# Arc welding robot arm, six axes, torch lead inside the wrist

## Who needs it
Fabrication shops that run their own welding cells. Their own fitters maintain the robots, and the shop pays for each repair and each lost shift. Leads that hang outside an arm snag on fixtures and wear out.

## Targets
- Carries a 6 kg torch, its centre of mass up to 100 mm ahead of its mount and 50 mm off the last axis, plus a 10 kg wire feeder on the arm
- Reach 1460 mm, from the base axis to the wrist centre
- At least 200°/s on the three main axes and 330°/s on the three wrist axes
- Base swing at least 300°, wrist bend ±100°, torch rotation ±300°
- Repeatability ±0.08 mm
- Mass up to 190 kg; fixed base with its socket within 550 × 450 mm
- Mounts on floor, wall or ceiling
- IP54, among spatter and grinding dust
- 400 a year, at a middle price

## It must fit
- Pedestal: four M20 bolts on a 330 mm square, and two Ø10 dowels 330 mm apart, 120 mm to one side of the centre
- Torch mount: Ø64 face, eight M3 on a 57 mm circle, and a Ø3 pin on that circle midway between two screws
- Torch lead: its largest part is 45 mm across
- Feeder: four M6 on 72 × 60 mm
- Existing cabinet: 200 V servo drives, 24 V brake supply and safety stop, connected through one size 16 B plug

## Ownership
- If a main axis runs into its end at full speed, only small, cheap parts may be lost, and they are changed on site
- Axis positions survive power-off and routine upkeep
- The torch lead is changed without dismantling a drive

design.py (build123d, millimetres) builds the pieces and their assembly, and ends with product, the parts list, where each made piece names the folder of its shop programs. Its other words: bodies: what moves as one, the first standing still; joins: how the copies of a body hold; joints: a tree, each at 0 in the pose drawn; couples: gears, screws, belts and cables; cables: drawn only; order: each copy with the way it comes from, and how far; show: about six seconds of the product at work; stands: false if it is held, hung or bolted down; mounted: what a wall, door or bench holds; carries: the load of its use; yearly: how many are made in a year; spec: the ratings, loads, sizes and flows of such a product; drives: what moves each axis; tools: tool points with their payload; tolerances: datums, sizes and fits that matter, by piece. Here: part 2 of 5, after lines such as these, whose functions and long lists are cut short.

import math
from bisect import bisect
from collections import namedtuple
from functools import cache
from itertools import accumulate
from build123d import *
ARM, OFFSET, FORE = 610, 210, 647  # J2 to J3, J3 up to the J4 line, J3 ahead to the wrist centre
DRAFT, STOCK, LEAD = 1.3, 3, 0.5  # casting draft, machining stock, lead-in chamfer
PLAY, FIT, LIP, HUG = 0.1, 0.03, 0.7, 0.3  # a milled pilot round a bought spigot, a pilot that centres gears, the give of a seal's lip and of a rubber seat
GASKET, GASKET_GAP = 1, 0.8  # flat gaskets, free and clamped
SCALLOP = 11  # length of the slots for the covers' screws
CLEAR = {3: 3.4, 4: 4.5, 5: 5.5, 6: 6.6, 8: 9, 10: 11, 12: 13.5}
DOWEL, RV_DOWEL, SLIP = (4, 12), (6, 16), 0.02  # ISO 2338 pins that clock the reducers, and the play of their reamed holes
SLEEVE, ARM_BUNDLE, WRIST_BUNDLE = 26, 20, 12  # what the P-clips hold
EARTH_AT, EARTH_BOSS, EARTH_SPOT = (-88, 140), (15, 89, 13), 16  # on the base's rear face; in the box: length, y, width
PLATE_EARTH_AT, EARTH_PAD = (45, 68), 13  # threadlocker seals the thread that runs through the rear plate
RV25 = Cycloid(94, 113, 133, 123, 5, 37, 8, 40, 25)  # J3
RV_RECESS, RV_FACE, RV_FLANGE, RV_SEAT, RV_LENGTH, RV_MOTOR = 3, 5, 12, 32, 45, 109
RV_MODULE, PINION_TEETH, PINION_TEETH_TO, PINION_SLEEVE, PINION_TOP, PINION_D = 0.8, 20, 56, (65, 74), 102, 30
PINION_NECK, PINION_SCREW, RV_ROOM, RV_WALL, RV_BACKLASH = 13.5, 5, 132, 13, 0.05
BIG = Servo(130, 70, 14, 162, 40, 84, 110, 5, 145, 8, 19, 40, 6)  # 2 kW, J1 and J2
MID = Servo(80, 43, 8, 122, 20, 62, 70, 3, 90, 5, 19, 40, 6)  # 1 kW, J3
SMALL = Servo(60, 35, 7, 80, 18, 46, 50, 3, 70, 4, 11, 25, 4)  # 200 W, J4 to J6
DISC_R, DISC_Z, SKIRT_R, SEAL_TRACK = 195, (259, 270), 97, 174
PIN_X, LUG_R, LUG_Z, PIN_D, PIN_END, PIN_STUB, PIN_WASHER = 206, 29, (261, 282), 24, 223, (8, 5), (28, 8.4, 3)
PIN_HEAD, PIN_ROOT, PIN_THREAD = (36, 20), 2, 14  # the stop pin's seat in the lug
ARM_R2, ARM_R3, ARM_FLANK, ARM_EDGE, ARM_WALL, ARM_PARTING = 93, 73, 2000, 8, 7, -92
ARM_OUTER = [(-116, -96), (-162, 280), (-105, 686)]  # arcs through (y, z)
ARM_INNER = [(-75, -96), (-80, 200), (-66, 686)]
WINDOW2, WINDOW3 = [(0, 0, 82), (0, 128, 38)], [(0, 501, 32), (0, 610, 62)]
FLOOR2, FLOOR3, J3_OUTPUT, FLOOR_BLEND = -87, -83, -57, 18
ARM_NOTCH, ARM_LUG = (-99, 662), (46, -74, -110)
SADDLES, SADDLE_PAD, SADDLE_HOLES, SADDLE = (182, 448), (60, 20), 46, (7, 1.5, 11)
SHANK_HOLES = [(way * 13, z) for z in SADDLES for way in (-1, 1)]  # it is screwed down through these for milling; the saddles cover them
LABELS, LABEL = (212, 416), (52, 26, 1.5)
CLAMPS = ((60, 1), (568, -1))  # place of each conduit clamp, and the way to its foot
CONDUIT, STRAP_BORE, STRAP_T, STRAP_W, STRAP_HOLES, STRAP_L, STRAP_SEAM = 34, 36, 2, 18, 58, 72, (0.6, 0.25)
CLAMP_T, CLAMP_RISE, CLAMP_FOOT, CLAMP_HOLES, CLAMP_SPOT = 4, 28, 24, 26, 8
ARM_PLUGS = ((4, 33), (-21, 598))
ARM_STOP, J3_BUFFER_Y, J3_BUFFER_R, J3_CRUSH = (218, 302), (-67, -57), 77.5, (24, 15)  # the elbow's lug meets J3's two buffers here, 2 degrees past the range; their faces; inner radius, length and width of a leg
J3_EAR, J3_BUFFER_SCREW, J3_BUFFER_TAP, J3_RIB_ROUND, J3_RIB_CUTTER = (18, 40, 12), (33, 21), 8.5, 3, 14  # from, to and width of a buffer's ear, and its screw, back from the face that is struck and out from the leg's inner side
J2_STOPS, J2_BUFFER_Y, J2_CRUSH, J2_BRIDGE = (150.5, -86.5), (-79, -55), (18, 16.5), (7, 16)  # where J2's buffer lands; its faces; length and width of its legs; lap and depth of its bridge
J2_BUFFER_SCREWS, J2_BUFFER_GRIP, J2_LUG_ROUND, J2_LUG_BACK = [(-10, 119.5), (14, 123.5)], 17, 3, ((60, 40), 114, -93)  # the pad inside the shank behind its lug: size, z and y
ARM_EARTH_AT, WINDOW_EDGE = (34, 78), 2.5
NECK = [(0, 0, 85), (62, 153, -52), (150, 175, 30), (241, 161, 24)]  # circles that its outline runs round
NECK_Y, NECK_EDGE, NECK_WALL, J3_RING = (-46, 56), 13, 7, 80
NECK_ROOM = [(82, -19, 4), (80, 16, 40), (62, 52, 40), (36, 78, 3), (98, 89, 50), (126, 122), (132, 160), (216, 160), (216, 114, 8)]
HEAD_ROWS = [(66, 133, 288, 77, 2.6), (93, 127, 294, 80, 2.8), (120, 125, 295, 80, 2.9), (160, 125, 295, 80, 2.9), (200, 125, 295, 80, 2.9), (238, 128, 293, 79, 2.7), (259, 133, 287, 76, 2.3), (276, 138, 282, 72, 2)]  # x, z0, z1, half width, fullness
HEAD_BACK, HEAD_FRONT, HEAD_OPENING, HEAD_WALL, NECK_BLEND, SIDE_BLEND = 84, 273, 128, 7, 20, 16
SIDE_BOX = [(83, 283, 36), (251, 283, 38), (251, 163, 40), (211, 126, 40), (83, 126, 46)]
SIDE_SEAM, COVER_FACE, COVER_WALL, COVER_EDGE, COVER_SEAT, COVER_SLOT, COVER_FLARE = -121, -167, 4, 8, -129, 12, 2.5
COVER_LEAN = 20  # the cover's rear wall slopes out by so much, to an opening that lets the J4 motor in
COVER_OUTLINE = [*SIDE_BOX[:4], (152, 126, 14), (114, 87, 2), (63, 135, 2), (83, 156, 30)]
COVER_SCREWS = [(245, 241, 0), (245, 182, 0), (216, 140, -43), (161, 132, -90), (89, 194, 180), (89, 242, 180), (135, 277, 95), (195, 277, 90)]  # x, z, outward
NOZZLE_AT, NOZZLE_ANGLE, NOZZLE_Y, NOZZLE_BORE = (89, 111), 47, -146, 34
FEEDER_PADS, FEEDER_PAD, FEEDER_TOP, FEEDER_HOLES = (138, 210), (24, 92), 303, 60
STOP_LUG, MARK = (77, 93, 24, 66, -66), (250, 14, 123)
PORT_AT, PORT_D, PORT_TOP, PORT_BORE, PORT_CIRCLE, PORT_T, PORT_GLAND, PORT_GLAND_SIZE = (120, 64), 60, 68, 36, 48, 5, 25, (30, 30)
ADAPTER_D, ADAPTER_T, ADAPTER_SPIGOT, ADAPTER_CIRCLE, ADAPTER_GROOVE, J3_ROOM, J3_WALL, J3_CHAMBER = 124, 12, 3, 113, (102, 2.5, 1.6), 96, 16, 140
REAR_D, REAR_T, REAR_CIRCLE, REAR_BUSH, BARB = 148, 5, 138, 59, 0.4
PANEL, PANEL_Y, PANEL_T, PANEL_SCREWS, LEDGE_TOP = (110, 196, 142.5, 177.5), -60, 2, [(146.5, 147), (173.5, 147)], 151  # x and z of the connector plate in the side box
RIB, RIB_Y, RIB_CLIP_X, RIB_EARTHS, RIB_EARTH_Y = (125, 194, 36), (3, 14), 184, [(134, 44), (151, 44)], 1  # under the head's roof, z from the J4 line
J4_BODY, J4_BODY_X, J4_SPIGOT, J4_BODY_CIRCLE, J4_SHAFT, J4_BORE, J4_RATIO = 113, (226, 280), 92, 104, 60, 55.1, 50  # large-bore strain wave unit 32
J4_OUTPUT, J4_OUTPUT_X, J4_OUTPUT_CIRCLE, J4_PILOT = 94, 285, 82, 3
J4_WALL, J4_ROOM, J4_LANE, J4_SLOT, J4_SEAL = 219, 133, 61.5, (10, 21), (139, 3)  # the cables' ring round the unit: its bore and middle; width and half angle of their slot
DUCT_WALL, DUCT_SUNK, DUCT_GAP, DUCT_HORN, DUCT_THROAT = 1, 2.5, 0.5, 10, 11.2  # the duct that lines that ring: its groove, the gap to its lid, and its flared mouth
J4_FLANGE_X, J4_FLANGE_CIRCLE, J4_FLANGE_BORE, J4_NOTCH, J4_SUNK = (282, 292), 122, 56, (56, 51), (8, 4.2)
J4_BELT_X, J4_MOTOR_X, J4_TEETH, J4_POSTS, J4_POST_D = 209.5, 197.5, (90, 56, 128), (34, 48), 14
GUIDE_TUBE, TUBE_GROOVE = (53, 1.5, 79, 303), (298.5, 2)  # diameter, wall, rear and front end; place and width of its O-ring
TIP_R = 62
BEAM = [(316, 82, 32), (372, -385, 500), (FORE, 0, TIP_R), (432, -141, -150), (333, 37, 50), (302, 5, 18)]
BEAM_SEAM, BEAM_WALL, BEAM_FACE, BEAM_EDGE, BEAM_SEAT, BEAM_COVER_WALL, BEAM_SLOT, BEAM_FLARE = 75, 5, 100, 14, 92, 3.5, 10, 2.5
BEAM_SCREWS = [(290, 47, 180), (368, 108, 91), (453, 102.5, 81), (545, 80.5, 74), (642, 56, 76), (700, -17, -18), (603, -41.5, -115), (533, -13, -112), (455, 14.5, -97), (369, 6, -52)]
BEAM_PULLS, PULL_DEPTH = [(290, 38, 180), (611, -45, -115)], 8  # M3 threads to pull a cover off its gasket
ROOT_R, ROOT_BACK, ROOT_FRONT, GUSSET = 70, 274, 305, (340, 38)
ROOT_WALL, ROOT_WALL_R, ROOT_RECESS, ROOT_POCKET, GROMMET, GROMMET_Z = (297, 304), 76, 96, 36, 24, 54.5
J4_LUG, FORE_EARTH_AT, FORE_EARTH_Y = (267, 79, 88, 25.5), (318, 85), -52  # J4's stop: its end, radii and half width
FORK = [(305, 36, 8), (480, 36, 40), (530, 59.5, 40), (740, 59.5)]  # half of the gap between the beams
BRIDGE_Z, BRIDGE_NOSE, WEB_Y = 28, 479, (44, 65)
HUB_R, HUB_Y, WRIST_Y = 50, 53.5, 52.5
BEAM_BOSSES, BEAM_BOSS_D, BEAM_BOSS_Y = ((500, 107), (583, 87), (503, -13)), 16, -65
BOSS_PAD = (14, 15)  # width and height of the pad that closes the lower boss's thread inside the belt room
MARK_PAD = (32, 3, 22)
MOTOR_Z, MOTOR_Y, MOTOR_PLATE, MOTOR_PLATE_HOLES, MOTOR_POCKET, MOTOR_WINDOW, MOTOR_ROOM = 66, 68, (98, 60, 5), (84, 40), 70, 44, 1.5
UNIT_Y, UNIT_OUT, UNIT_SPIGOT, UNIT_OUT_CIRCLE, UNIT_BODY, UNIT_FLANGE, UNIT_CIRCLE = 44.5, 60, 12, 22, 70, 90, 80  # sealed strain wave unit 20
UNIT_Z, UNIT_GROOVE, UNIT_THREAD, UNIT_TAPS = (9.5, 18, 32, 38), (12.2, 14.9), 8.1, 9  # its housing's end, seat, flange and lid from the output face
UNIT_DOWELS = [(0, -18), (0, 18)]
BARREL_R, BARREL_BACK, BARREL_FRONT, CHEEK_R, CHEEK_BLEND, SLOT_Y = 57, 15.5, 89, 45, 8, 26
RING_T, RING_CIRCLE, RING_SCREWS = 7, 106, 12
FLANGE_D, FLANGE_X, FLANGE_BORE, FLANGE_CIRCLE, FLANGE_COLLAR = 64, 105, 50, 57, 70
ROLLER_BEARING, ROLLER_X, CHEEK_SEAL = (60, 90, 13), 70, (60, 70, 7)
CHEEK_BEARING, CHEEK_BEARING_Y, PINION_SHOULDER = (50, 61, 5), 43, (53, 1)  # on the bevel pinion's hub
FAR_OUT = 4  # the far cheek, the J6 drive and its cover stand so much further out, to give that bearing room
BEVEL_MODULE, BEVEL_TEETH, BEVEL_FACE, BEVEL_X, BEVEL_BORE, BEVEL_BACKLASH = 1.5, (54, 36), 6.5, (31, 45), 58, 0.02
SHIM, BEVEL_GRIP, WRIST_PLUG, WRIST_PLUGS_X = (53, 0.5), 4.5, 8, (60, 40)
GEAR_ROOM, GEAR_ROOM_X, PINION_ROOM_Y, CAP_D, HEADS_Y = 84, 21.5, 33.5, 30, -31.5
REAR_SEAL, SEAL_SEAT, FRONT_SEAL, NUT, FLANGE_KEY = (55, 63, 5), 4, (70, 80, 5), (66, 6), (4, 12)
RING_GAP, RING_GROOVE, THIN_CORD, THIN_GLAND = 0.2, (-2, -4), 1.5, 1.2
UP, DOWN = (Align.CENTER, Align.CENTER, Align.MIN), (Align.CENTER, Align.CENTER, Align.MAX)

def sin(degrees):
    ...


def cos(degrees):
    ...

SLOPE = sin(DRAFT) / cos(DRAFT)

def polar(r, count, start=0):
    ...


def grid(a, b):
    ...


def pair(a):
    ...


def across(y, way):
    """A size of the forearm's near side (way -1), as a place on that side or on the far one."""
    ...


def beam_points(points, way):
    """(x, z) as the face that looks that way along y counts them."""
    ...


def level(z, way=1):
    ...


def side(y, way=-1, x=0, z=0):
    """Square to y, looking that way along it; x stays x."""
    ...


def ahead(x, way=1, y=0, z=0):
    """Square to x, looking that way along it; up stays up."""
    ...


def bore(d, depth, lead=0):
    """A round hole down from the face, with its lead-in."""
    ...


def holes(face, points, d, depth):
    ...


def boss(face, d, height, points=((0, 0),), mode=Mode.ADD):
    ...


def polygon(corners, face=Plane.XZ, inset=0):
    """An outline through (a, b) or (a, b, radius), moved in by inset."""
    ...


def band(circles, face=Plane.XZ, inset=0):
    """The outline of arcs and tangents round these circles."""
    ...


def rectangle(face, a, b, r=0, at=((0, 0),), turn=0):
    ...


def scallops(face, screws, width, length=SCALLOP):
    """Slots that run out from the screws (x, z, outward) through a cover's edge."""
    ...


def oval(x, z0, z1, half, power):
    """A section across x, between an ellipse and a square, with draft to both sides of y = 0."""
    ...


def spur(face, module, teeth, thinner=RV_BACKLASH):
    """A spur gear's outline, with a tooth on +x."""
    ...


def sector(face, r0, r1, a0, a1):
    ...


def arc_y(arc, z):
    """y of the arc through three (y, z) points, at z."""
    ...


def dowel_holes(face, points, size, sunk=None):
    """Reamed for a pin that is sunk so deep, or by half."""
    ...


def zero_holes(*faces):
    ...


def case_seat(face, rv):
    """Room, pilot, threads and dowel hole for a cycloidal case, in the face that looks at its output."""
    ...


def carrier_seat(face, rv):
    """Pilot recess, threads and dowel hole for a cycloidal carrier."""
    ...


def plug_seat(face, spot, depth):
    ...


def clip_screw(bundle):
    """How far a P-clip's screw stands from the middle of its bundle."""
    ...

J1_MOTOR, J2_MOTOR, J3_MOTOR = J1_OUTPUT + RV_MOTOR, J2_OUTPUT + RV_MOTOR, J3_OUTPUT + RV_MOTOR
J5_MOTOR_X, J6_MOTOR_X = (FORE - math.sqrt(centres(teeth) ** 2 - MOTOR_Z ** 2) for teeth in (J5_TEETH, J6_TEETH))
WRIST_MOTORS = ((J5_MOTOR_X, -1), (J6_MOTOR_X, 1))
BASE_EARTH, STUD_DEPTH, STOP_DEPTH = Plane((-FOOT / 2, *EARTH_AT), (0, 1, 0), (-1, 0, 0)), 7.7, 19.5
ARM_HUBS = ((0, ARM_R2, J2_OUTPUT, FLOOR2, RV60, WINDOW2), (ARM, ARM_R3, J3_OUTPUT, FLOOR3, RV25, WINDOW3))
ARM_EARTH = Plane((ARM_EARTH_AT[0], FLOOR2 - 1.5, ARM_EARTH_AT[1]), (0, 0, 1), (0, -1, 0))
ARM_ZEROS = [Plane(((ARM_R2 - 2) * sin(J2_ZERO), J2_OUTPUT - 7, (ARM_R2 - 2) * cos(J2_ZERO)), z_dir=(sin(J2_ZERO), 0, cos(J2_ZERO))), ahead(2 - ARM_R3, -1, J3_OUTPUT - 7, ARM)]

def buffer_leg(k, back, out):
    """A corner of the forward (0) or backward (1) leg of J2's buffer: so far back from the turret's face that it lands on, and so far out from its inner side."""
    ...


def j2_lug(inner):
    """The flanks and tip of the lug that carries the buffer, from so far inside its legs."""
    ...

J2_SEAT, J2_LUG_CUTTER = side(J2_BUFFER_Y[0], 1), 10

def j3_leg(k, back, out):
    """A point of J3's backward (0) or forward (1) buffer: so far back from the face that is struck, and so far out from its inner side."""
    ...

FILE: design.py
def j3_rib(inner):
    """The flanks and shoulders of the rib that carries both buffers, from so far inside their legs."""
    length, width = J3_CRUSH
    rear, front = ([j3_leg(k, length, -inner), (*j3_leg(k, length, width), J3_RIB_ROUND), (*j3_leg(k, J3_EAR[1] + 2 * J3_RIB_ROUND, width), J3_RIB_ROUND)] for k in (0, 1))
    return rear + front[::-1]


J3_SEAT, J3_BUFFER_T, J3_BUFFER_SCREWS = side(J3_BUFFER_Y[0], 1), J3_BUFFER_Y[1] - J3_BUFFER_Y[0], [j3_leg(k, *J3_BUFFER_SCREW) for k in (0, 1)]


def arm_outline(face, inset=0):
    """Both hubs, and between them two hollow flanks that touch both."""
    a, b = ARM_FLANK + ARM_R2, ARM_FLANK + ARM_R3
    z = (a * a - b * b + ARM * ARM) / (2 * ARM)
    x = math.sqrt(a * a - z * z)
    k2, k3 = (ARM_R2 - inset) / a, (ARM_R3 - inset) / b
    low, high = (x * k2, z * k2), (x * k3, ARM + (z - ARM) * k3)
    with BuildSketch(face) as sketch:
        with BuildLine():
            ThreePointArc((-low[0], low[1]), (0, inset - ARM_R2), low)
            ThreePointArc(low, (x - ARM_FLANK - inset, z), high)
            ThreePointArc(high, (0, ARM + ARM_R3 - inset), (-high[0], high[1]))
            ThreePointArc((-high[0], high[1]), (ARM_FLANK + inset - x, z), (-low[0], low[1]))
        make_face()
    return sketch.sketch


def arm_bow(inset=0):
    outer, inner = [(y + inset, z) for y, z in ARM_OUTER], [(y - inset, z) for y, z in ARM_INNER]
    with BuildSketch(Plane.YZ) as sketch:
        with BuildLine():
            ThreePointArc(outer)
            ThreePointArc(inner)
            Line(outer[0], inner[0])
            Line(outer[2], inner[2])
        make_face()
    return sketch.sketch


def saddle_y(z):
    return round(arc_y(ARM_OUTER, z) - 2)


@cache
def arm_outside():
    seat, top = J3_BUFFER_Y
    with BuildPart() as rib:  # hard stop of J3, and the ledge round it
        extrude(polygon(j3_rib(14), side(seat - 12), 1 - J3_RIB_CUTTER), -14, taper=DRAFT)
        extrude(polygon(j3_rib(16), side(seat), -STOCK), seat - top, taper=DRAFT)
        extrude(arm_outline(side(ARM_PARTING), 0.5), 70, taper=DRAFT, both=True, mode=Mode.INTERSECT)
    with BuildPart() as arm:
        extrude(arm_outline(side(ARM_PARTING)), 70, taper=DRAFT, both=True)
        extrude(arm_bow(), ARM_R2 + 5, both=True, mode=Mode.INTERSECT)
        for way, radius in ((-1, ARM_EDGE), (1, ARM_EDGE / 2)):
            fillet(max(arm.faces(), key=lambda f: way * f.area * f.normal_at().Y).edges(), radius)
        for z, r, output, *_ in ARM_HUBS:
            with Locations(side(FLOOR2, 1, 0, z)):
                Cone(r - 1, r - 2, output + RV_RECESS + STOCK - FLOOR2, align=UP)
        add(rib.part)
        extrude(polygon(j2_lug(14), side(J2_BUFFER_Y[0] - 3), 1 - J2_LUG_CUTTER), -5, taper=DRAFT)  # hard stop of J2, and the ledge round it
        extrude(polygon(j2_lug(16), side(J2_BUFFER_Y[0]), -STOCK), J2_BUFFER_Y[0] - J2_BUFFER_Y[1] + 1, taper=DRAFT)
        extrude(rectangle(side(ARM_NOTCH[0]), 2 * ARM_R3, 50, at=[(0, ARM_NOTCH[1] + 25)]), 30, taper=-10, mode=Mode.SUBTRACT)  # the rim is lower where the conduit crosses it
        for z in SADDLES:
            extrude(rectangle(side(saddle_y(z) + 6, z=z), *SADDLE_PAD, 6), 6 + 1.5)
        for z in LABELS:  # sunk fields for the axis marks
            y = arc_y(ARM_OUTER, z)
            field = Plane((0, y + LABEL[2], z), (1, 0, 0), (0, -2, arc_y(ARM_OUTER, z + 1) - arc_y(ARM_OUTER, z - 1)))
            extrude(rectangle(field, *LABEL[:2], 4), 4, mode=Mode.SUBTRACT)
    return arm.part


@cache
def arm_room():
    """One core: the hollow shank and the two pockets that open it."""
    with BuildPart() as shank:
        extrude(arm_outline(side(ARM_PARTING), ARM_WALL + 1), 70, both=True)
        extrude(arm_bow(ARM_WALL), ARM_R2, both=True, mode=Mode.INTERSECT)
        fillet(shank.edges().filter_by(lambda e: e.length > 300), 4)
        extrude(rectangle(side(0), 2 * ARM_R2, WINDOW3[0][1] - WINDOW2[1][1] + 64, at=[(0, (WINDOW3[0][1] + WINDOW2[1][1]) / 2 - 3)]), 200, mode=Mode.INTERSECT)
    pockets = []
    for _, _, _, floor, _, window in ARM_HUBS:
        with BuildPart() as pocket:
            extrude(band(window, side(floor)), 90)
            fillet(pocket.faces().sort_by(Axis.Y)[-1].edges(), FLOOR_BLEND)
            if window is WINDOW2:  # the flat at the foot of the J2 window
                extrude(rectangle(side(floor), ARM_LUG[0], 20, 3, [(0, ARM_LUG[1] - 10)]), floor - ARM_LUG[2], mode=Mode.SUBTRACT)
                boss(side(floor, -1, *ARM_EARTH_AT), EARTH_PAD, STOCK + 1, mode=Mode.SUBTRACT)
            for z, way in CLAMPS:
                if (window is WINDOW2) == (way > 0):  # pad under the clamp's foot
                    extrude(rectangle(side(floor, z=z + way * CLAMP_FOOT), CLAMP_HOLES + 18, 18, 4), STOCK + 1, mode=Mode.SUBTRACT)
        pockets.append(pocket.part)
    with BuildPart() as room:
        add([shank.part, *pockets])
        size, z, y = J2_LUG_BACK
        extrude(rectangle(side(y, z=z), *size, 8), y - J2_BUFFER_Y[0], mode=Mode.SUBTRACT)
    return room.part


@cache
def arm_casting():
    """The windows' rims are rounded where the conduit passes over them."""
    with BuildPart() as arm:
        add(arm_outside())
        add(arm_room(), mode=Mode.SUBTRACT)
        outer = [edge for edge in arm.edges() if abs((edge @ 0.5).Y - arc_y(ARM_OUTER, (edge @ 0.5).Z)) < 0.01]
        rims = [band(window).wire() for window in (WINDOW2, WINDOW3)]
        fillet([edge for edge in outer if any(rim.distance_to(((edge @ 0.5).X, 0, (edge @ 0.5).Z)) < 0.01 for rim in rims)], WINDOW_EDGE)
    return arm.part


def hub_plane(y, z):
    """Looks toward the motor, with one crank up the arm."""
    return Plane((0, y, z), (0, 0, 1), (0, 1, 0))


def clamp_y(way):
    return (FLOOR2 if way > 0 else FLOOR3) - 1.5


def lug_cut(seat, corners, leg, length, cutter):
    """What a cutter takes that runs round a lug, behind legs of that length."""
    with BuildSketch(side(seat)) as sketch:
        with BuildLine():
            FilletPolyline([corner[:2] for corner in corners], radius=corners[1][2])
            offset(amount=cutter, side=Side.RIGHT)
        make_face()
        with Locations(*[leg(k, length - cutter / 2, 0) for k in (0, 1)]):
            Circle(cutter / 2)
    return sketch.sketch


def make_upper_arm():
    with BuildPart() as arm:
        add(arm_casting())
        for (z, r, output, floor, rv, _), plug in zip(ARM_HUBS, ARM_PLUGS):
            face = hub_plane(output + RV_RECESS, z)
            boss(face, 2 * r, STOCK, mode=Mode.SUBTRACT)
            revolve(polygon([(r - 12, -3), (r + 21, -3), (r + 21, 0), (r - 12, 0)], Plane(face.origin, (1, 0, 0), (0, 0, 1))), Axis(face.origin, face.z_dir), mode=Mode.SUBTRACT)  # finger gap
            carrier_seat(face, rv)
            plug_seat(side(floor, -1, *plug), 1, output - floor)
        for z in SADDLES:
            extrude(rectangle(side(saddle_y(z), z=z), SADDLE_PAD[0] + 2, SADDLE_PAD[1] + 2), STOCK, mode=Mode.SUBTRACT)
            holes(side(saddle_y(z), z=z), pair(SADDLE_HOLES), 4, 13)
        holes(side(ARM_OUTER[1][0]), SHANK_HOLES, CLEAR[6], -ARM_OUTER[1][0])
        for z, way in CLAMPS:
            foot = side(clamp_y(way), z=z + way * CLAMP_FOOT)
            extrude(rectangle(foot, CLAMP_HOLES + 20, 20, 5.5), CLAMP_SPOT, mode=Mode.SUBTRACT)
            holes(foot, pair(CLAMP_HOLES), 5, 11)
        extrude(lug_cut(J2_BUFFER_Y[0], j2_lug(0), buffer_leg, J2_CRUSH[0], J2_LUG_CUTTER), J2_BUFFER_Y[0] - J2_BUFFER_Y[1], mode=Mode.SUBTRACT)
        holes(J2_SEAT, beam_points(J2_BUFFER_SCREWS, 1), 4, 11)
        extrude(lug_cut(J3_BUFFER_Y[0], j3_rib(0), j3_leg, J3_CRUSH[0], J3_RIB_CUTTER), J3_BUFFER_Y[0] - J3_BUFFER_Y[1] - 1, mode=Mode.SUBTRACT)
        holes(J3_SEAT, beam_points(J3_BUFFER_SCREWS, 1), 4, J3_BUFFER_TAP)
        boss(ARM_EARTH, EARTH_SPOT, STOCK, mode=Mode.SUBTRACT)
        holes(ARM_EARTH, [(0, 0)], 5, STUD_DEPTH)
        zero_holes(*ARM_ZEROS)
    return arm.part


# ================================================================ elbow
J3_FACE, ADAPTER_SEAT = side(J3_OUTPUT + RV_FACE), side(J3_MOTOR - ADAPTER_T, 1)
J3_PLUG = Plane((0, 10, -NECK[0][2]), z_dir=(0, 0, -1))
J4_SEAT, J4_POST_X = J4_BODY_X[0], J4_MOTOR_X + MOTOR_PLATE[2]
J4_BODY_SCREWS, J4_SCREWS = polar(J4_BODY_CIRCLE / 2, 8, 22.5), [(-J4_POSTS[0], way * J4_POSTS[1]) for way in (-1, 1)]
J4_OUTPUT_SCREWS, J4_FLANGE_SCREWS = polar(J4_OUTPUT_CIRCLE / 2, 12), polar(J4_FLANGE_CIRCLE / 2, 10, 90)[1:]  # the cables take the place of the top one
J4_DOWELS = [polar(circle / 2, 1, angle) for circle, angle in ((J4_BODY_CIRCLE, 0), (J4_OUTPUT_CIRCLE, 15), (J4_FLANGE_CIRCLE, -72))]  # body, output, flange
J4_DOWEL_SUNK = 4  # in the elbow's wall and in the flange
RIB_CLIP = Plane((RIB_CLIP_X, RIB_Y[0], OFFSET + J4_LANE), (0, 0, -1), (0, -1, 0))
ELBOW_EARTHS = [Plane((x, RIB_EARTH_Y, OFFSET + z), (cos(a), 0, sin(a)), (0, -1, 0)) for (x, z), a in zip(RIB_EARTHS, (180, 30))]
ELBOW_ZEROS = [ahead(-NECK[0][2], -1, -25), Plane((HEAD_ROWS[6][0], 0, HEAD_ROWS[6][2]))]
NOZZLE = Plane((NOZZLE_AT[0], NOZZLE_Y, NOZZLE_AT[1]), (sin(NOZZLE_ANGLE), 0, -cos(NOZZLE_ANGLE)), (-cos(NOZZLE_ANGLE), 0, -sin(NOZZLE_ANGLE)))
TONGUE = Plane(NOZZLE.from_local_coords((0, 0, STRAP_W / 2 + 1)) + Vector(0, STRAP_BORE / 2, 0), NOZZLE.x_dir, (0, -1, 0))

@cache
def elbow_outside():
    with BuildPart() as neck:
        extrude(band(NECK), -NECK_Y[0], taper=DRAFT)
        extrude(band(NECK), NECK_Y[1], dir=(0, 1, 0), taper=DRAFT)
        fillet(neck.faces().sort_by(Axis.Y)[0].edges() + neck.faces().sort_by(Axis.Y)[-1].edges(), NECK_EDGE)
    with BuildPart() as elbow:
        loft([oval(*row) for row in HEAD_ROWS])
        add(neck.part)
        fillet(elbow.edges(Select.NEW), NECK_BLEND)
        extrude(polygon(SIDE_BOX, side(-5), (SIDE_SEAM + 5) * SLOPE), -SIDE_SEAM - 5 + STOCK, taper=DRAFT)
        fillet(elbow.edges(Select.NEW), SIDE_BLEND)
        back = HEAD_BACK - STOCK - 1
        extrude(polygon([(0, -110), (back + 110 * SLOPE, -110), (back, 0), (back + 110 * SLOPE, 110), (0, 110)], level(OFFSET - 92)), 200, mode=Mode.SUBTRACT)
        with Locations(side(NECK_Y[0] + 10)):
            Cone(J3_RING + 1, J3_RING, NECK_Y[0] + 10 - J3_FACE.origin.Y + STOCK, align=UP)
        extrude(sector(side(NECK_Y[0] + 10), *STOP_LUG[:4]), NECK_Y[0] + 10 - STOP_LUG[4], taper=DRAFT)  # hard stop of J3
        with Locations(side(NECK_Y[1] - 10, 1, *PORT_AT)):
            Cone(PORT_D / 2 + 1, PORT_D / 2, PORT_TOP + STOCK - NECK_Y[1] + 10, align=UP)
        for x in FEEDER_PADS:
            extrude(rectangle(level(FEEDER_TOP + STOCK - 1, -1), *FEEDER_PAD, FEEDER_PAD[0] / 2 - 1, [(x, 0)]), 26)
        extrude(rectangle(level(MARK[2]), HEAD_FRONT - MARK[0] - 1, MARK[1], 2, [((HEAD_FRONT + MARK[0]) / 2, 0)]), 18)  # hard stop of J4
    return elbow.part


@cache
def elbow_rooms():
    """Cored: head, side box and neck as one room, and the J3 grease room."""
    inner = [(x, z0 + HEAD_WALL, z1 - HEAD_WALL, half - HEAD_WALL, n) for x, z0, z1, half, n in HEAD_ROWS[1:6]]
    with BuildPart() as box:
        extrude(polygon(SIDE_BOX, side(NECK_Y[0] + NECK_WALL + 1), HEAD_WALL - 1), NECK_Y[0] + NECK_WALL - SIDE_SEAM + STOCK + 2)
        boss(side(SIDE_SEAM + 15), 13, 20, [s[:2] for s in COVER_SCREWS], Mode.SUBTRACT)
        boss(ahead(J4_WALL - 1, z=OFFSET), J4_ROOM + 11, SIDE_BOX[1][0] - J4_WALL, mode=Mode.SUBTRACT)
    with BuildPart() as room:
        loft([oval(*row) for row in inner])
        extrude(rectangle(ahead(HEAD_BACK + 12, z=OFFSET), 200, 200), J4_WALL - HEAD_BACK - 13, mode=Mode.INTERSECT)
        add(box.part)
        extrude(polygon(NECK_ROOM, side(NECK_Y[1] - NECK_WALL)), NECK_Y[1] - NECK_Y[0] - 2 * NECK_WALL)
        boss(side(0, 1, *PORT_AT), PORT_BORE, PORT_TOP + STOCK + 1)
        back, front = HEAD_BACK - STOCK - 1, HEAD_FRONT + STOCK + 1
        revolve(polygon([(back, 0), (back, HEAD_OPENING / 2 - STOCK), (HEAD_BACK + 16, HEAD_OPENING / 2 - STOCK), (HEAD_BACK + 16, J4_SPIGOT / 2 - STOCK), (J4_SEAT + STOCK, J4_SPIGOT / 2 - STOCK),
                         (J4_SEAT + STOCK, J4_ROOM / 2 - STOCK), (front, J4_ROOM / 2 - STOCK), (front, 0)], side(0, z=OFFSET)), Axis((0, 0, OFFSET), (1, 0, 0)))
        boss(ahead(J4_POST_X - STOCK, z=OFFSET), J4_POST_D, J4_WALL - J4_POST_X + STOCK, J4_SCREWS, Mode.SUBTRACT)
        extrude(rectangle(side(RIB_Y[1], z=OFFSET), RIB[1] - RIB[0], 50, 6, [((RIB[0] + RIB[1]) / 2, RIB[2] + 25)]), RIB_Y[1] - RIB_Y[0], mode=Mode.SUBTRACT)
        boss(side(RIB_Y[0], z=OFFSET), EARTH_PAD, RIB_Y[0] - RIB_EARTH_Y + 2, RIB_EARTHS, Mode.SUBTRACT)
        extrude(rectangle(side(PANEL_Y), PANEL_SCREWS[1][0] - PANEL_SCREWS[0][0] + 14, 30, 5, [((PANEL_SCREWS[0][0] + PANEL_SCREWS[1][0]) / 2, LEDGE_TOP - 15)]), -14, mode=Mode.SUBTRACT)
    with BuildPart() as j3:
        top = NECK_Y[1] - J3_OUTPUT + 1
        revolve(polygon([(0, 1), (RV25.body / 2 - STOCK, 1), (RV25.body / 2 - STOCK, RV_LENGTH + 6), (J3_CHAMBER / 2, RV_LENGTH + 6, 5),
                         (J3_CHAMBER / 2, RV_MOTOR - ADAPTER_T - J3_WALL, 5), (J3_ROOM / 2 - STOCK, RV_MOTOR - ADAPTER_T - J3_WALL), (J3_ROOM / 2 - STOCK, RV_MOTOR - ADAPTER_T + STOCK), (ADAPTER_D / 2 - STOCK, RV_MOTOR - ADAPTER_T + STOCK), (ADAPTER_D / 2 - STOCK, top), (0, top)], Plane((0, J3_OUTPUT, 0))), Axis.Y)
    return room.part, j3.part


def make_elbow_housing():
    front, rear, seam = ahead(HEAD_FRONT, z=OFFSET), ahead(HEAD_BACK, -1, z=OFFSET), side(SIDE_SEAM)
    with BuildPart() as elbow:
        add(elbow_outside())
        add(elbow_rooms(), mode=Mode.SUBTRACT)
        split(bisect_by=front, keep=Keep.BOTTOM)
        split(bisect_by=seam, keep=Keep.BOTTOM)
        split(bisect_by=level(FEEDER_TOP), keep=Keep.BOTTOM)
        boss(J3_FACE, 2 * STOP_LUG[0] - 1, STOCK, mode=Mode.SUBTRACT)
        case_seat(J3_FACE, RV25)
        with Locations(side(NECK_Y[1], 1)):
            bore(ADAPTER_D, NECK_Y[1] - ADAPTER_SEAT.origin.Y, LEAD)
        with Locations(ADAPTER_SEAT):
            bore(J3_ROOM + FIT, J3_WALL + 1, LEAD)
        holes(ADAPTER_SEAT, polar(ADAPTER_CIRCLE / 2, 4), 5, 13)
        port = side(PORT_TOP, 1, *PORT_AT)
        boss(port, PORT_D + 4, STOCK, mode=Mode.SUBTRACT)
        holes(port, polar(PORT_CIRCLE / 2, 3, 45), 4, 11)
        with Locations(front):
            bore(*J4_SEAL)
            bore(J4_ROOM, HEAD_FRONT - J4_SEAT)
        seat, wall, posts = (ahead(x, way, z=OFFSET) for x, way in ((J4_SEAT, 1), (J4_WALL, 1), (J4_POST_X, -1)))
        with Locations(seat):
            bore(J4_SPIGOT + PLAY, J4_SEAT - J4_WALL + 2, LEAD)
        with BuildSketch(seat):  # groove for the duct
            Circle(J4_ROOM / 2)
            Circle(J4_BODY / 2, mode=Mode.SUBTRACT)
        extrude(amount=-DUCT_SUNK, mode=Mode.SUBTRACT)
        with BuildSketch(seat):
            SlotArc(Edge.make_circle(J4_LANE, start_angle=90 - J4_SLOT[1], end_angle=90 + J4_SLOT[1]), J4_SLOT[0])
        extrude(amount=J4_WALL - J4_SEAT - 2, mode=Mode.SUBTRACT)
        holes(seat, J4_BODY_SCREWS, CLEAR[4], 10)
        holes(wall, J4_BODY_SCREWS, 10, 2)  # spot faces
        dowel_holes(seat, J4_DOWELS[0], DOWEL, J4_DOWEL_SUNK)
        boss(posts, J4_POST_D + 1, STOCK, [(-y, z) for y, z in J4_SCREWS], Mode.SUBTRACT)
        holes(posts, [(-y, z) for y, z in J4_SCREWS], 5, 15)
        holes(RIB_CLIP, [(clip_screw(WRIST_BUNDLE), 0)], 5, STUD_DEPTH)
        for face in ELBOW_EARTHS:
            boss(face, EARTH_SPOT, STOCK, mode=Mode.SUBTRACT)
            holes(face, [(0, 0)], 5, STUD_DEPTH)
        holes(side(PANEL_Y), PANEL_SCREWS, 4, 10)
        zero_holes(*ELBOW_ZEROS)
        boss(rear, REAR_D + 2, 2 * STOCK, mode=Mode.SUBTRACT)
        with Locations(rear):
            bore(HEAD_OPENING, 13, LEAD)
        holes(rear, polar(REAR_CIRCLE / 2, 6, 15), 4, 10)
        holes(seam, [s[:2] for s in COVER_SCREWS], 4, 12)
        holes(level(FEEDER_TOP), [(x, way * FEEDER_HOLES / 2) for x in FEEDER_PADS for way in (-1, 1)], 6, 12)
        plug_seat(J3_PLUG, 2, NECK[0][2] - J3_CHAMBER / 2 + 1)
    return elbow.part


COVER_RIM = SIDE_SEAM - GASKET_GAP


COVER_PARTING, COVER_CAST = side(COVER_RIM + STOCK), COVER_RIM + STOCK - COVER_FACE
COVER_SLOTS = [(x + COVER_LEAN * (a == 180), z, a) for x, z, a in COVER_SCREWS]  # where each screw's slot ends


def leaning(outline, inset, depth):
    """An outline at the cover's parting and so much nearer its face, drafted, with the rear wall sloping in."""
    rear, lean = SIDE_BOX[0][0], COVER_LEAN * depth / COVER_CAST
    far = [(x + lean, z + lean * sin(NOZZLE_ANGLE) / cos(NOZZLE_ANGLE) * (z == COVER_OUTLINE[-1][1]), r) if x == rear else (x, z, r) for x, z, r in outline]
    return [polygon(outline, COVER_PARTING, inset), polygon(far, COVER_PARTING.offset(depth), inset + depth * SLOPE)]


@cache
def elbow_cover_outside():
    with BuildPart() as cover:
        loft(leaning([(*c[:2], max(c[2], COVER_EDGE + 2)) for c in COVER_OUTLINE], 0, COVER_CAST), ruled=True)
        fillet(cover.faces().sort_by(Axis.Y)[0].edges(), COVER_EDGE)
        rear_screws = [(x, z) for x, z, a in COVER_SCREWS if a == 180]
        extrude(rectangle(COVER_PARTING, COVER_SLOT, COVER_SLOT, 3, rear_screws), COVER_RIM - COVER_SEAT + 2 * STOCK, taper=DRAFT)  # lugs for the screws in the sloping wall
        rim = TONGUE.offset(TONGUE.origin.Y - COVER_RIM - STOCK)
        extrude(rectangle(rim, STRAP_L - 2, STRAP_W + 16, 6, [(0, 7)]), COVER_RIM - TONGUE.origin.Y + STOCK + 2, taper=DRAFT)  # tongue for the conduit's strap
    return cover.part


@cache
def elbow_cover_room():
    with BuildPart() as room:
        loft(leaning(SIDE_BOX, COVER_WALL + 0.5, COVER_CAST - COVER_WALL), ruled=True)
        fillet(room.faces().sort_by(Axis.Y)[0].edges(), COVER_EDGE - COVER_WALL)
        extrude(scallops(COVER_PARTING, COVER_SLOTS, COVER_SLOT + 7, SCALLOP + COVER_LEAN), COVER_CAST, taper=-DRAFT, mode=Mode.SUBTRACT)
        with Locations(NOZZLE.offset(-14)):  # the nozzle is cored behind its mouth
            Cylinder(NOZZLE_BORE / 2 + 0.5, 48, align=DOWN)
    return room.part


def make_elbow_cover():
    with BuildPart() as cover:
        add(elbow_cover_outside())
        add(elbow_cover_room(), mode=Mode.SUBTRACT)
        split(bisect_by=side(COVER_RIM), keep=Keep.TOP)
        for spot in COVER_SLOTS:
            extrude(scallops(side(COVER_SEAT), [spot], COVER_SLOT, SCALLOP + COVER_LEAN), COVER_SEAT - COVER_FACE, mode=Mode.SUBTRACT)
            extrude(scallops(side(COVER_FACE + COVER_FLARE), [spot], COVER_SLOT), COVER_FLARE + 1, taper=-45, mode=Mode.SUBTRACT)
        holes(side(COVER_SEAT), [s[:2] for s in COVER_SCREWS], CLEAR[4], 8)
        extrude(rectangle(TONGUE, STRAP_L + 4, STRAP_W + 5, at=[(0, -2)]), STOCK, mode=Mode.SUBTRACT)
        holes(TONGUE, pair(STRAP_HOLES), 4, COVER_RIM - TONGUE.origin.Y)
        holes(NOZZLE.offset(2), [(0, 0)], NOZZLE_BORE, 18)
    return cover.part


# ================================================================ forearm
PLATE_SCREWS = {way: [(x + a, MOTOR_Z + b) for a, b in grid(*MOTOR_PLATE_HOLES)] for x, way in WRIST_MOTORS}
BOSS_FACES = [Plane((x, BEAM_BOSS_Y, z), z_dir=(0, 0, z)) for x, z in BEAM_BOSSES]  # for the clips of the welding lines
MARK_FACE, MARK_HOLES = ahead(FORE + TIP_R + MARK_PAD[1], 1, BEAM_BOSS_Y - 1), [(0, way * MARK_PAD[2] / 2) for way in (-1, 1)]  # J5 zero mark
ROOT_SEAT, POCKET_Z = J4_FLANGE_X[1], (J4_ROOM - ROOT_POCKET) / 2
FORE_EARTH = side(FORE_EARTH_Y, -1, *FORE_EARTH_AT)
FORE_ZEROS = [Plane((ROOT_BACK, 0, J4_LUG[2] + J4_LUG[3] * SLOPE)), Plane((FORE, WEB_Y[1] - 2, TIP_R + 2))]
RELIEF, RELIEF_Y = (BEAM_SCREWS[2][0], MOTOR_Z + MOTOR_PLATE[1] / 2 + MOTOR_ROOM), MOTOR_Y - SMALL.flange - 1  # the boss beside the J5 motor is milled back


@cache
def forearm_outside():
    with BuildPart() as forearm:
        extrude(band(BEAM, inset=-BEAM_SEAM * SLOPE), BEAM_SEAM + STOCK, taper=DRAFT, both=True)
        revolve(polygon([(ROOT_BACK - STOCK, 0), (ROOT_BACK - STOCK, ROOT_R), (ROOT_FRONT + 14, ROOT_R, 24), GUSSET, (GUSSET[0], 0)]), Axis.X)
        for face in BOSS_FACES:
            boss(face.offset(-13), BEAM_BOSS_D, 13)
        extrude(rectangle(MARK_FACE, 11, MARK_PAD[0], 1), -7)
        x, low, high, half = J4_LUG
        extrude(polygon([(x, low, 2), (x + 21, low), (x + 21, high), (x, high, 2)], inset=-half * SLOPE), half, taper=DRAFT, both=True)
    return forearm.part


@cache
def forearm_gap():
    """What the fork leaves free for the torch lead and the wrist."""
    with BuildPart() as gap:
        extrude(polygon(FORK + [(c[0], -c[1], *c[2:]) for c in FORK[::-1]], Plane.XY), 140, both=True)
        extrude(polygon([(290, BRIDGE_Z), (BRIDGE_NOSE, BRIDGE_Z, 10), (BRIDGE_NOSE, 150), (290, 150)]), 70, both=True, mode=Mode.SUBTRACT)
        for way in (-1, 1):
            with Locations(side(across(HUB_Y - STOCK, way), way, FORE)):
                Cone(HUB_R - 1, HUB_R + 1, 10, align=UP, mode=Mode.SUBTRACT)
    return gap.part


@cache
def forearm_rooms():
    """Cored: both belt rooms with the motors' room between them, and the root."""
    top, floor = BEAM_SEAM + STOCK + 1, BRIDGE_Z + 5.5
    with BuildPart() as solid:  # what stays between the two belt rooms
        web = [(270, WEB_Y[0]), (FORK[1][0] - 2, WEB_Y[0], 35), (FORK[2][0] - 2, WEB_Y[1], 45), (740, WEB_Y[1])]
        extrude(polygon(web + [(c[0], -c[1], *c[2:]) for c in web[::-1]], Plane.XY), 140, both=True)
        extrude(polygon([(ROOT_BACK, floor), (J5_MOTOR_X + MOTOR_POCKET / 2, floor, 6), (J5_MOTOR_X + MOTOR_POCKET / 2, 130), (ROOT_BACK, 130)]), WEB_Y[0] - 6, both=True, mode=Mode.SUBTRACT)
        for x, way in WRIST_MOTORS:  # a motor goes in from its belt's side, and its plug is reached from the other
            for width, depth in ((MOTOR_POCKET, way * top), (MOTOR_WINDOW, -way * top)):
                extrude(rectangle(Plane.XZ, width, 120, 6, [(x, floor + 60)]), -depth, mode=Mode.SUBTRACT)
        for way in (-1, 1):
            boss(side(way * (WEB_Y[0] - 4), way), 13, abs(across(MOTOR_Y, way)) + STOCK - WEB_Y[0] + 3, beam_points(PLATE_SCREWS[way], way))
            boss(side(way * (WEB_Y[0] - 2), way), 12.6, top, beam_points(BEAM_SCREWS, way))
        boss(side(WEB_Y[1] - 1, 1, FORE), UNIT_FLANGE + 1, across(UNIT_Y + UNIT_Z[1], 1) + STOCK - WEB_Y[1])  # seat of the J6 unit
        boss(side(2 - WEB_Y[0], -1, *FORE_EARTH_AT), EARTH_PAD, 4 - FORE_EARTH_Y - WEB_Y[0])
        extrude(rectangle(side(2 - WEB_Y[0], -1, *BEAM_BOSSES[2]), *BOSS_PAD, 4, [(0, BOSS_PAD[1] / 2)]), BEAM_SEAM - WEB_Y[0])
        boss(ahead(ROOT_BACK), 2 * ROOT_WALL_R, ROOT_WALL[1] - ROOT_BACK)
    with BuildPart() as room:
        extrude(band(BEAM, inset=BEAM_WALL), top, both=True)
        add(solid.part, mode=Mode.SUBTRACT)
        for way in (-1, 1):
            boss(side(across(HUB_Y - STOCK, way), way, FORE), UNIT_BODY - 2 * STOCK, 20)
    with BuildPart() as root:
        boss(ahead(ROOT_BACK - STOCK - 1), J4_ROOM - 2 * STOCK, ROOT_SEAT - ROOT_BACK + 1)
        boss(ahead(ROOT_SEAT - STOCK), ROOT_RECESS - 2 * STOCK, ROOT_WALL[0] - ROOT_SEAT)
    return room.part, root.part


def make_forearm():
    with BuildPart() as forearm:
        add(forearm_outside())
        add(forearm_gap(), mode=Mode.SUBTRACT)
        add(forearm_rooms(), mode=Mode.SUBTRACT)
        root, seat, wall = ahead(ROOT_BACK, -1), ahead(ROOT_SEAT, -1), ahead(ROOT_WALL[0], -1)
        boss(root, 2 * ROOT_R + 4, STOCK, mode=Mode.SUBTRACT)
        with Locations(root):
            bore(J4_ROOM, ROOT_SEAT - ROOT_BACK, LEAD)
        holes(seat, [(0, 0)], ROOT_RECESS, ROOT_WALL[0] - ROOT_SEAT)
        holes(seat, [(0, POCKET_Z)], ROOT_POCKET, ROOT_WALL[0] - ROOT_SEAT)
        holes(wall, [(0, GROMMET_Z)], GROMMET, ROOT_WALL[1] - ROOT_WALL[0] + 1)
        with Locations(wall):
            bore(GUIDE_TUBE[0] + 2 * PLAY, GUIDE_TUBE[3] - ROOT_WALL[0], LEAD)
            bore(FLANGE_BORE, ROOT_FRONT - ROOT_WALL[0] + 1)
        holes(ahead(TUBE_GROOVE[0], -1), [(0, 0)], GUIDE_TUBE[0] + 2 * THIN_GLAND, TUBE_GROOVE[1])
        holes(seat, J4_FLANGE_SCREWS, 4, 10.5)
        dowel_holes(seat, [(-y, z) for y, z in J4_DOWELS[2]], DOWEL, DOWEL[1] - J4_DOWEL_SUNK)
        boss(FORE_EARTH, EARTH_SPOT, STOCK, mode=Mode.SUBTRACT)
        holes(FORE_EARTH, [(0, 0)], 5, STUD_DEPTH)
        extrude(rectangle(side(-RELIEF_Y, -1, *RELIEF), 16, 10, at=[(0, -5)]), BEAM_SEAM, mode=Mode.SUBTRACT)
        zero_holes(*FORE_ZEROS)
        boss(side(across(HUB_Y, 1), -1, FORE), 2 * HUB_R + 4, 2 * HUB_Y + FAR_OUT, mode=Mode.SUBTRACT)
        holes(MARK_FACE, MARK_HOLES, 3, 6)
        for face in BOSS_FACES:
            holes(face, [(0, 0)], 5, 9)
        for way in (-1, 1):
            seam, seat, posts = side(way * BEAM_SEAM, way), side(across(UNIT_Y + UNIT_Z[1], way), way, FORE), side(across(MOTOR_Y, way), way)
            split(bisect_by=seam, keep=Keep.BOTTOM)
            holes(seam, beam_points(BEAM_SCREWS, way), 4, 11)
            boss(seat, UNIT_FLANGE + 2, 2 * STOCK, mode=Mode.SUBTRACT)
            with Locations(seat):
                bore(UNIT_BODY + FIT, UNIT_Y + UNIT_Z[1] - WRIST_Y, LEAD)
            holes(seat, polar(UNIT_CIRCLE / 2, 8, 22.5), 4, UNIT_THREAD)
            boss(posts, 14, STOCK, beam_points(PLATE_SCREWS[way], way), Mode.SUBTRACT)
            holes(posts, beam_points(PLATE_SCREWS[way], way), 4, 11)
    return forearm.part


BEAM_RIM = BEAM_SEAM + GASKET_GAP


BEAM_PARTING, BEAM_CAST = side(STOCK - BEAM_RIM), BEAM_FACE - BEAM_RIM + STOCK


@cache
def forearm_cover_outside(deeper):
    with BuildPart() as cover:
        extrude(band(BEAM, BEAM_PARTING), BEAM_CAST + deeper, taper=DRAFT)
        fillet(cover.faces().sort_by(Axis.Y)[0].edges(), BEAM_EDGE)
    return cover.part


@cache
def forearm_cover_room(deeper):
    height = BEAM_CAST + deeper
    with BuildPart() as room:
        extrude(band(BEAM, BEAM_PARTING, BEAM_WALL - 0.5), height - BEAM_COVER_WALL, taper=DRAFT)
        fillet(room.faces().sort_by(Axis.Y)[0].edges(), BEAM_EDGE - BEAM_COVER_WALL)
        with Locations(BEAM_PARTING), Locations(*[s[:2] for s in BEAM_SCREWS + BEAM_PULLS]):
            Cone(8.5, 8.5 + height * SLOPE, height, align=UP, mode=Mode.SUBTRACT)
    return room.part


def beam_cover(deeper):
    """As it lies on the near beam."""
    face = BEAM_FACE + deeper
    with BuildPart() as cover:
        add(forearm_cover_outside(deeper))
        add(forearm_cover_room(deeper), mode=Mode.SUBTRACT)
        split(bisect_by=side(-BEAM_RIM), keep=Keep.TOP)
        for spot in BEAM_SCREWS + BEAM_PULLS:
            extrude(scallops(side(-BEAM_SEAT), [spot], BEAM_SLOT), face - BEAM_SEAT, mode=Mode.SUBTRACT)
            extrude(scallops(side(BEAM_FLARE - face), [spot], BEAM_SLOT), BEAM_FLARE + 1, taper=-45, mode=Mode.SUBTRACT)
        holes(side(-BEAM_SEAT), [s[:2] for s in BEAM_PULLS], 3, PULL_DEPTH)
        holes(side(-BEAM_SEAT), [s[:2] for s in BEAM_SCREWS], CLEAR[4], BEAM_SEAT - BEAM_RIM)
    return cover.part


def make_j5_cover():
    return beam_cover(0)


def make_j6_cover():
    with BuildPart() as cover:
        add(beam_cover(FAR_OUT))
        mirror(about=Plane.XZ, mode=Mode.REPLACE)
    return cover.part


# ================================================================ wrist
WRIST_PLUGS = [side(BARREL_R, 1, WRIST_PLUGS_X[0]), Plane((WRIST_PLUGS_X[1], 0, BARREL_R))]  # grease in and out
FAR_CHEEK, CHEEK_SEAT = across(WRIST_Y, 1), CHEEK_BEARING[1] + FIT
CHEEKS_CAST = (-BARREL_R - 0.5, FAR_CHEEK + STOCK)
WRIST_ZEROS = [Plane((0, WRIST_Y - 16, CHEEK_R + 0.5)), side(BARREL_R, 1, ROLLER_X + 4)]


@cache
def wrist_outside():
    root, height = CHEEK_R + (WRIST_Y + STOCK) * SLOPE, BARREL_R + 2 * CHEEK_BLEND
    with BuildPart() as wrist:
        with Locations(side(0, -1), side(0, 1)):
            Cone(root, root - height * SLOPE, height, align=UP)
        revolve(polygon([(0, 0), (0, 39), (36, BARREL_R, 60), (BARREL_FRONT + STOCK, BARREL_R), (BARREL_FRONT + STOCK, 0)]), Axis.X)
        fillet(wrist.edges(Select.NEW), CHEEK_BLEND)
        for way, y in zip((-1, 1), CHEEKS_CAST):
            split(bisect_by=side(y, way), keep=Keep.BOTTOM)
    return wrist.part


@cache
def wrist_room():
    """One core: the slot in which the torch lead swings, and the bore."""
    with BuildPart() as room:
        extrude(polygon([(-CHEEK_R - 4, -SLOT_Y), (BARREL_BACK, -SLOT_Y, 4), (BARREL_BACK, SLOT_Y, 4), (-CHEEK_R - 4, SLOT_Y)], Plane.XY), CHEEK_R + 6, both=True)
        boss(ahead(GEAR_ROOM_X + STOCK), GEAR_ROOM - 2 * STOCK, BARREL_FRONT - GEAR_ROOM_X + 1)
        boss(ahead(BARREL_BACK - 1), FLANGE_BORE - 2 * STOCK, 12)
    return room.part


def make_wrist_housing():
    front, far = ahead(BARREL_FRONT), side(FAR_CHEEK, 1)
    with BuildPart() as wrist:
        add(wrist_outside())
        add(wrist_room(), mode=Mode.SUBTRACT)
        split(bisect_by=front, keep=Keep.BOTTOM)
        for way in (-1, 1):  # flats that slide between the beams' hubs
            extrude(rectangle(side(across(WRIST_Y, way), way), 2 * HUB_R + 54, 120, at=[(-25, 0)]), 8, mode=Mode.SUBTRACT)
        with Locations(front):
            bore(ROLLER_BEARING[1], BARREL_FRONT - ROLLER_X, LEAD)
            bore(GEAR_ROOM, BARREL_FRONT - GEAR_ROOM_X)
            bore(REAR_SEAL[1], BARREL_FRONT - GEAR_ROOM_X + SEAL_SEAT)
            bore(FLANGE_BORE, BARREL_FRONT - BARREL_BACK + 1)
        holes(front, polar(RING_CIRCLE / 2, RING_SCREWS, 11), 3, 10)
        with Locations(far):
            bore(CHEEK_SEAL[1], CHEEK_SEAL[2] + 0.5, LEAD)
            bore(CHEEK_SEAT, FAR_CHEEK - PINION_ROOM_Y)
            bore(CAP_D, FAR_CHEEK - HEADS_Y)
        with Locations(far.offset(-CHEEK_SEAL[2] - 0.5)):
            bore(CHEEK_SEAT, LEAD, LEAD)
        with Locations(side(-WRIST_Y)):
            bore(UNIT_OUT + 1, WRIST_Y - UNIT_Y, LEAD)
        seat = side(-UNIT_Y)
        holes(seat, [(0, 0)], UNIT_SPIGOT + FIT, 4)
        holes(seat, polar(UNIT_OUT_CIRCLE / 2, 6), CLEAR[4], UNIT_Y + HEADS_Y)
        dowel_holes(seat, UNIT_DOWELS, DOWEL)
        for face in WRIST_PLUGS:
            holes(face, [(0, 0)], WRIST_PLUG, BARREL_R - GEAR_ROOM / 2 + 1)
        zero_holes(*WRIST_ZEROS)
    return wrist.part


# ================================================================ turned pieces, each about z
PINION_SEAT, PINION_TIP = RV_MOTOR - BIG.shaft_l, RV_MODULE * (PINION_TEETH + 2)
KEY_DEPTH, KEY_LENGTH = 2.8, 24.5  # DIN 6885, 6 x 6 key in a 19 bore
KEY_RELIEF = (25.4, 3)  # diameter and width of the groove that the slotting tool runs out into

def make_input_pinion():
    """On the motor shafts of J1 to J3."""
    with BuildPart() as pinion:
        revolve(polygon([(0, PINION_TEETH_TO), (PINION_NECK / 2, PINION_TEETH_TO), (PINION_NECK / 2, PINION_SLEEVE[0]), (PINION_TIP / 2, PINION_SLEEVE[0]), (PINION_D / 2, PINION_SLEEVE[1]), (PINION_D / 2, PINION_TOP - LEAD), (PINION_D / 2 - LEAD, PINION_TOP), (0, PINION_TOP)]), Axis.Z)
        extrude(spur(level(RV_LENGTH), RV_MODULE, PINION_TEETH), PINION_TEETH_TO - RV_LENGTH)
        with Locations(level(PINION_TOP)):
            bore(BIG.shaft, PINION_TOP - PINION_SEAT, LEAD)
            bore(CLEAR[PINION_SCREW], PINION_TOP)
        extrude(rectangle(level(PINION_TOP), BIG.shaft / 2 + KEY_DEPTH, BIG.key, at=[((BIG.shaft / 2 + KEY_DEPTH) / 2, 0)]), -KEY_LENGTH, mode=Mode.SUBTRACT)
        holes(level(PINION_TOP - KEY_LENGTH), [(0, 0)], *KEY_RELIEF)
    return pinion.part


def make_stop_pin():
    """It meets the stop block 1 degree past J1's range, close under its seat, and stays elastic while the block bends."""
    with BuildPart() as pin:
        r, head, stub, top = PIN_D / 2, PIN_HEAD[0] / 2 - 0.02, PIN_STUB[0] / 2, DISC_Z[0] + PIN_HEAD[1]
        revolve(polygon([(0, PIN_END - PIN_STUB[1]), (stub - LEAD, PIN_END - PIN_STUB[1]), (stub, PIN_END - PIN_STUB[1] + LEAD), (stub, PIN_END), (r - 1, PIN_END), (r, PIN_END + 1), (r, DISC_Z[0], PIN_ROOT), (head, DISC_Z[0]),
                         (head, top - LEAD), (head - LEAD, top), (0, top)]), Axis.Z)
        holes(level(top), [(0, 0)], 8, PIN_THREAD)
    return pin.part


def make_j3_motor_plate():
    """Takes the 80 frame; z = 0 lies on the elbow, and its spigot centres it on the reducer."""
    with BuildPart() as plate:
        r, pilot, spigot, end = ADAPTER_D / 2 - 0.25, (MID.pilot + FIT) / 2, J3_ROOM / 2, -ADAPTER_SPIGOT
        revolve(polygon([(pilot, end), (spigot - LEAD, end), (spigot, end + LEAD), (spigot, 0), (r - LEAD, 0), (r, LEAD), (r, ADAPTER_T), (pilot + LEAD, ADAPTER_T), (pilot, ADAPTER_T - LEAD)]), Axis.Z)
        holes(level(ADAPTER_T), polar(ADAPTER_CIRCLE / 2, 4), CLEAR[5], ADAPTER_T)
        holes(level(ADAPTER_T), polar(MID.circle / 2, 4, 45), MID.screw, ADAPTER_T - 2.5)
        d, width, depth = ADAPTER_GROOVE
        revolve(polygon([((d - width) / 2, 0), ((d + width) / 2, 0), ((d + width) / 2, depth), ((d - width) / 2, depth)]), Axis.Z, mode=Mode.SUBTRACT)
    return plate.part


def make_rear_cover():
    """Closes the elbow and guides the torch tube; z = 0 lies on its gasket."""
    with BuildPart() as cover:
        r = HEAD_OPENING / 2 - 0.05
        revolve(polygon([(REAR_BUSH / 2, -3), (r - LEAD, -3), (r, LEAD - 3), (r, 0), (REAR_D / 2, 0), (REAR_D / 2, REAR_T - 1), (REAR_D / 2 - 1, REAR_T), (REAR_BUSH / 2 + LEAD, REAR_T), (REAR_BUSH / 2, REAR_T - LEAD)]), Axis.Z)
        holes(level(REAR_T), polar(REAR_CIRCLE / 2, 6, 15), CLEAR[4], REAR_T)
    return cover.part


def make_guide_bush():
    """Acetal bearing of the torch tube, whose end its lip covers and holds in; it snaps into the rear cover."""
    with BuildPart() as bush:
        inner, outer = GUIDE_TUBE[0] / 2 + 0.15, REAR_BUSH / 2 + 0.04
        revolve(polygon([(inner + LEAD, -6), (outer - LEAD, -6), (outer + BARB, -3.6), (outer + BARB, -3.1), (outer, -3.1), (outer, REAR_T), (outer + 4, REAR_T), (outer + 4, REAR_T + 3),
                         (FLANGE_BORE / 2 + 1, REAR_T + 3), (FLANGE_BORE / 2, REAR_T + 2), (FLANGE_BORE / 2, REAR_T), (inner, REAR_T), (inner, LEAD - 6)]), Axis.Z)
    return bush.part


def tube(d, wall, length):
    with BuildPart() as part:
        Cylinder(d / 2, length, align=UP)
        Cylinder(d / 2 - wall, length, align=UP, mode=Mode.SUBTRACT)
    return part.part


def washer(outer, inner, thickness):
    return tube(outer, (outer - inner) / 2, thickness)


def make_guide_tube():
    """The torch lead's way through J4, 50 clear; it pulls out backward, and its chamfer leads it back through the O-ring."""
    with BuildPart() as part:
        add(tube(*GUIDE_TUBE[:2], GUIDE_TUBE[3] - GUIDE_TUBE[2]))
        chamfer(part.faces().sort_by(Axis.Z)[-1].outer_wire().edges(), 2 * LEAD)
    return part.part


def make_j4_flange():
    """Joins the J4 unit's output to the forearm; the wrist's cables pass its notch; z is the elbow's x."""
    (back, front), r, pilot, hole = J4_FLANGE_X, (J4_ROOM - PLAY) / 2, (J4_OUTPUT + PLAY) / 2, J4_FLANGE_BORE / 2
    with BuildPart() as flange:
        revolve(polygon([(hole + 2 * LEAD, J4_OUTPUT_X), (pilot, J4_OUTPUT_X), (pilot, back + LEAD), (pilot + LEAD, back), (r, back), (r, front - LEAD), (r - LEAD, front), (hole, front), (hole, J4_OUTPUT_X + 2 * LEAD)]), Axis.Z)
        extrude(rectangle(level(back), J4_NOTCH[0], 40, 6, [(0, J4_NOTCH[1] + 20)]), front - back, mode=Mode.SUBTRACT)
        holes(level(front), J4_OUTPUT_SCREWS + J4_FLANGE_SCREWS, CLEAR[4], front - back)
        boss(level(back), *J4_SUNK, J4_FLANGE_SCREWS, Mode.SUBTRACT)
        dowel_holes(level(J4_OUTPUT_X, -1), [(x, -y) for x, y in J4_DOWELS[1]], DOWEL, J4_DOWEL_SUNK)
        dowel_holes(level(front), J4_DOWELS[2], DOWEL, J4_DOWEL_SUNK)
    return flange.part


ROLLER_FRONT = ROLLER_X + ROLLER_BEARING[2]
SHAFT_BACK, THREAD_FROM, KEY_X = GEAR_ROOM_X - SEAL_SEAT + 0.5, BEVEL_X[0] - NUT[1] - 1, sum(BEVEL_X) / 2 + 1
FLANGE_ZERO = Plane((FLANGE_D / 2, 0, FLANGE_X - 4), (0, 0, 1), (1, 0, 0))


def make_flange():
    """The hollow output shaft of J6; z is the wrist's x."""
    with BuildPart() as flange:
        seal, gear, seat, collar, hub, hole = REAR_SEAL[0] / 2, BEVEL_BORE / 2, ROLLER_BEARING[0] / 2, FLANGE_COLLAR / 2, FLANGE_D / 2, FLANGE_BORE / 2
        step = BARREL_FRONT + RING_T + 1.5
        revolve(polygon([(hole, SHAFT_BACK), (seal - LEAD, SHAFT_BACK), (seal, SHAFT_BACK + LEAD), (seal, THREAD_FROM - 1), (gear - 1, THREAD_FROM - 1), (gear, THREAD_FROM), (gear, BEVEL_X[1] + 4), (seat, BEVEL_X[1] + 5), (seat, ROLLER_FRONT), (collar, ROLLER_FRONT),
                         (collar, step - 1), (collar - 1, step), (hub, step), (hub, FLANGE_X - LEAD), (hub - LEAD, FLANGE_X), (hole + LEAD, FLANGE_X), (hole, FLANGE_X - LEAD)]), Axis.Z)
        holes(level(FLANGE_X), polar(FLANGE_CIRCLE / 2, 8, 22.5), 3, 8)
        holes(level(FLANGE_X), [(0, -FLANGE_CIRCLE / 2)], 3, 5)  # dowel hole
        zero_holes(FLANGE_ZERO)
        with BuildSketch(Plane((0, gear - 2.5, KEY_X), (0, 0, 1), (0, 1, 0))):  # keyway, DIN 6885
            SlotOverall(FLANGE_KEY[1], FLANGE_KEY[0])
        extrude(amount=4, mode=Mode.SUBTRACT)
    return flange.part


def make_bevel_spacer():
    """Ground to length at assembly: with the pinion's shim it sets the bevel pair's backlash to 0.04."""
    return tube(ROLLER_BEARING[0] + 8, 3.9, ROLLER_X - BEVEL_X[1])


def make_flange_nut():
    """M58 x 1, for a pin spanner; the key takes the torque, and threadlocker keeps the nut."""
    with BuildPart() as nut:
        add(tube(NUT[0], (NUT[0] - BEVEL_BORE) / 2, NUT[1]))
        holes(level(0, -1), polar((NUT[0] + BEVEL_BORE) / 4, 4), 2, 3)
    return nut.part


def make_retaining_ring():
    """Clamps the roller bearing, and so stands just clear of the wrist's face at z = 0; it holds the front seal."""
    with BuildPart() as ring:
        spigot, seal, deep = ROLLER_BEARING[1] / 2 - 0.03, FRONT_SEAL[1] / 2, ROLLER_FRONT - BARREL_FRONT
        lip = RING_T - 2
        revolve(polygon([(seal + LEAD, deep), (spigot - LEAD, deep), (spigot, deep + LEAD), (spigot, RING_GAP), (BARREL_R + 0.5, RING_GAP), (BARREL_R + 0.5, RING_T - 1), (BARREL_R - 0.5, RING_T), (FLANGE_COLLAR / 2 + 0.5, RING_T), (FLANGE_COLLAR / 2 + 0.5, lip), (seal, lip), (seal, deep + LEAD)]), Axis.Z)
        revolve(polygon([(r, z) for r, ends in ((spigot, RING_GROOVE), (ROLLER_BEARING[1] / 2 - THIN_GLAND, RING_GROOVE[::-1])) for z in ends]), Axis.Z, mode=Mode.SUBTRACT)
        holes(level(RING_T), polar(RING_CIRCLE / 2, RING_SCREWS, 11), CLEAR[3], RING_T)
    return ring.part
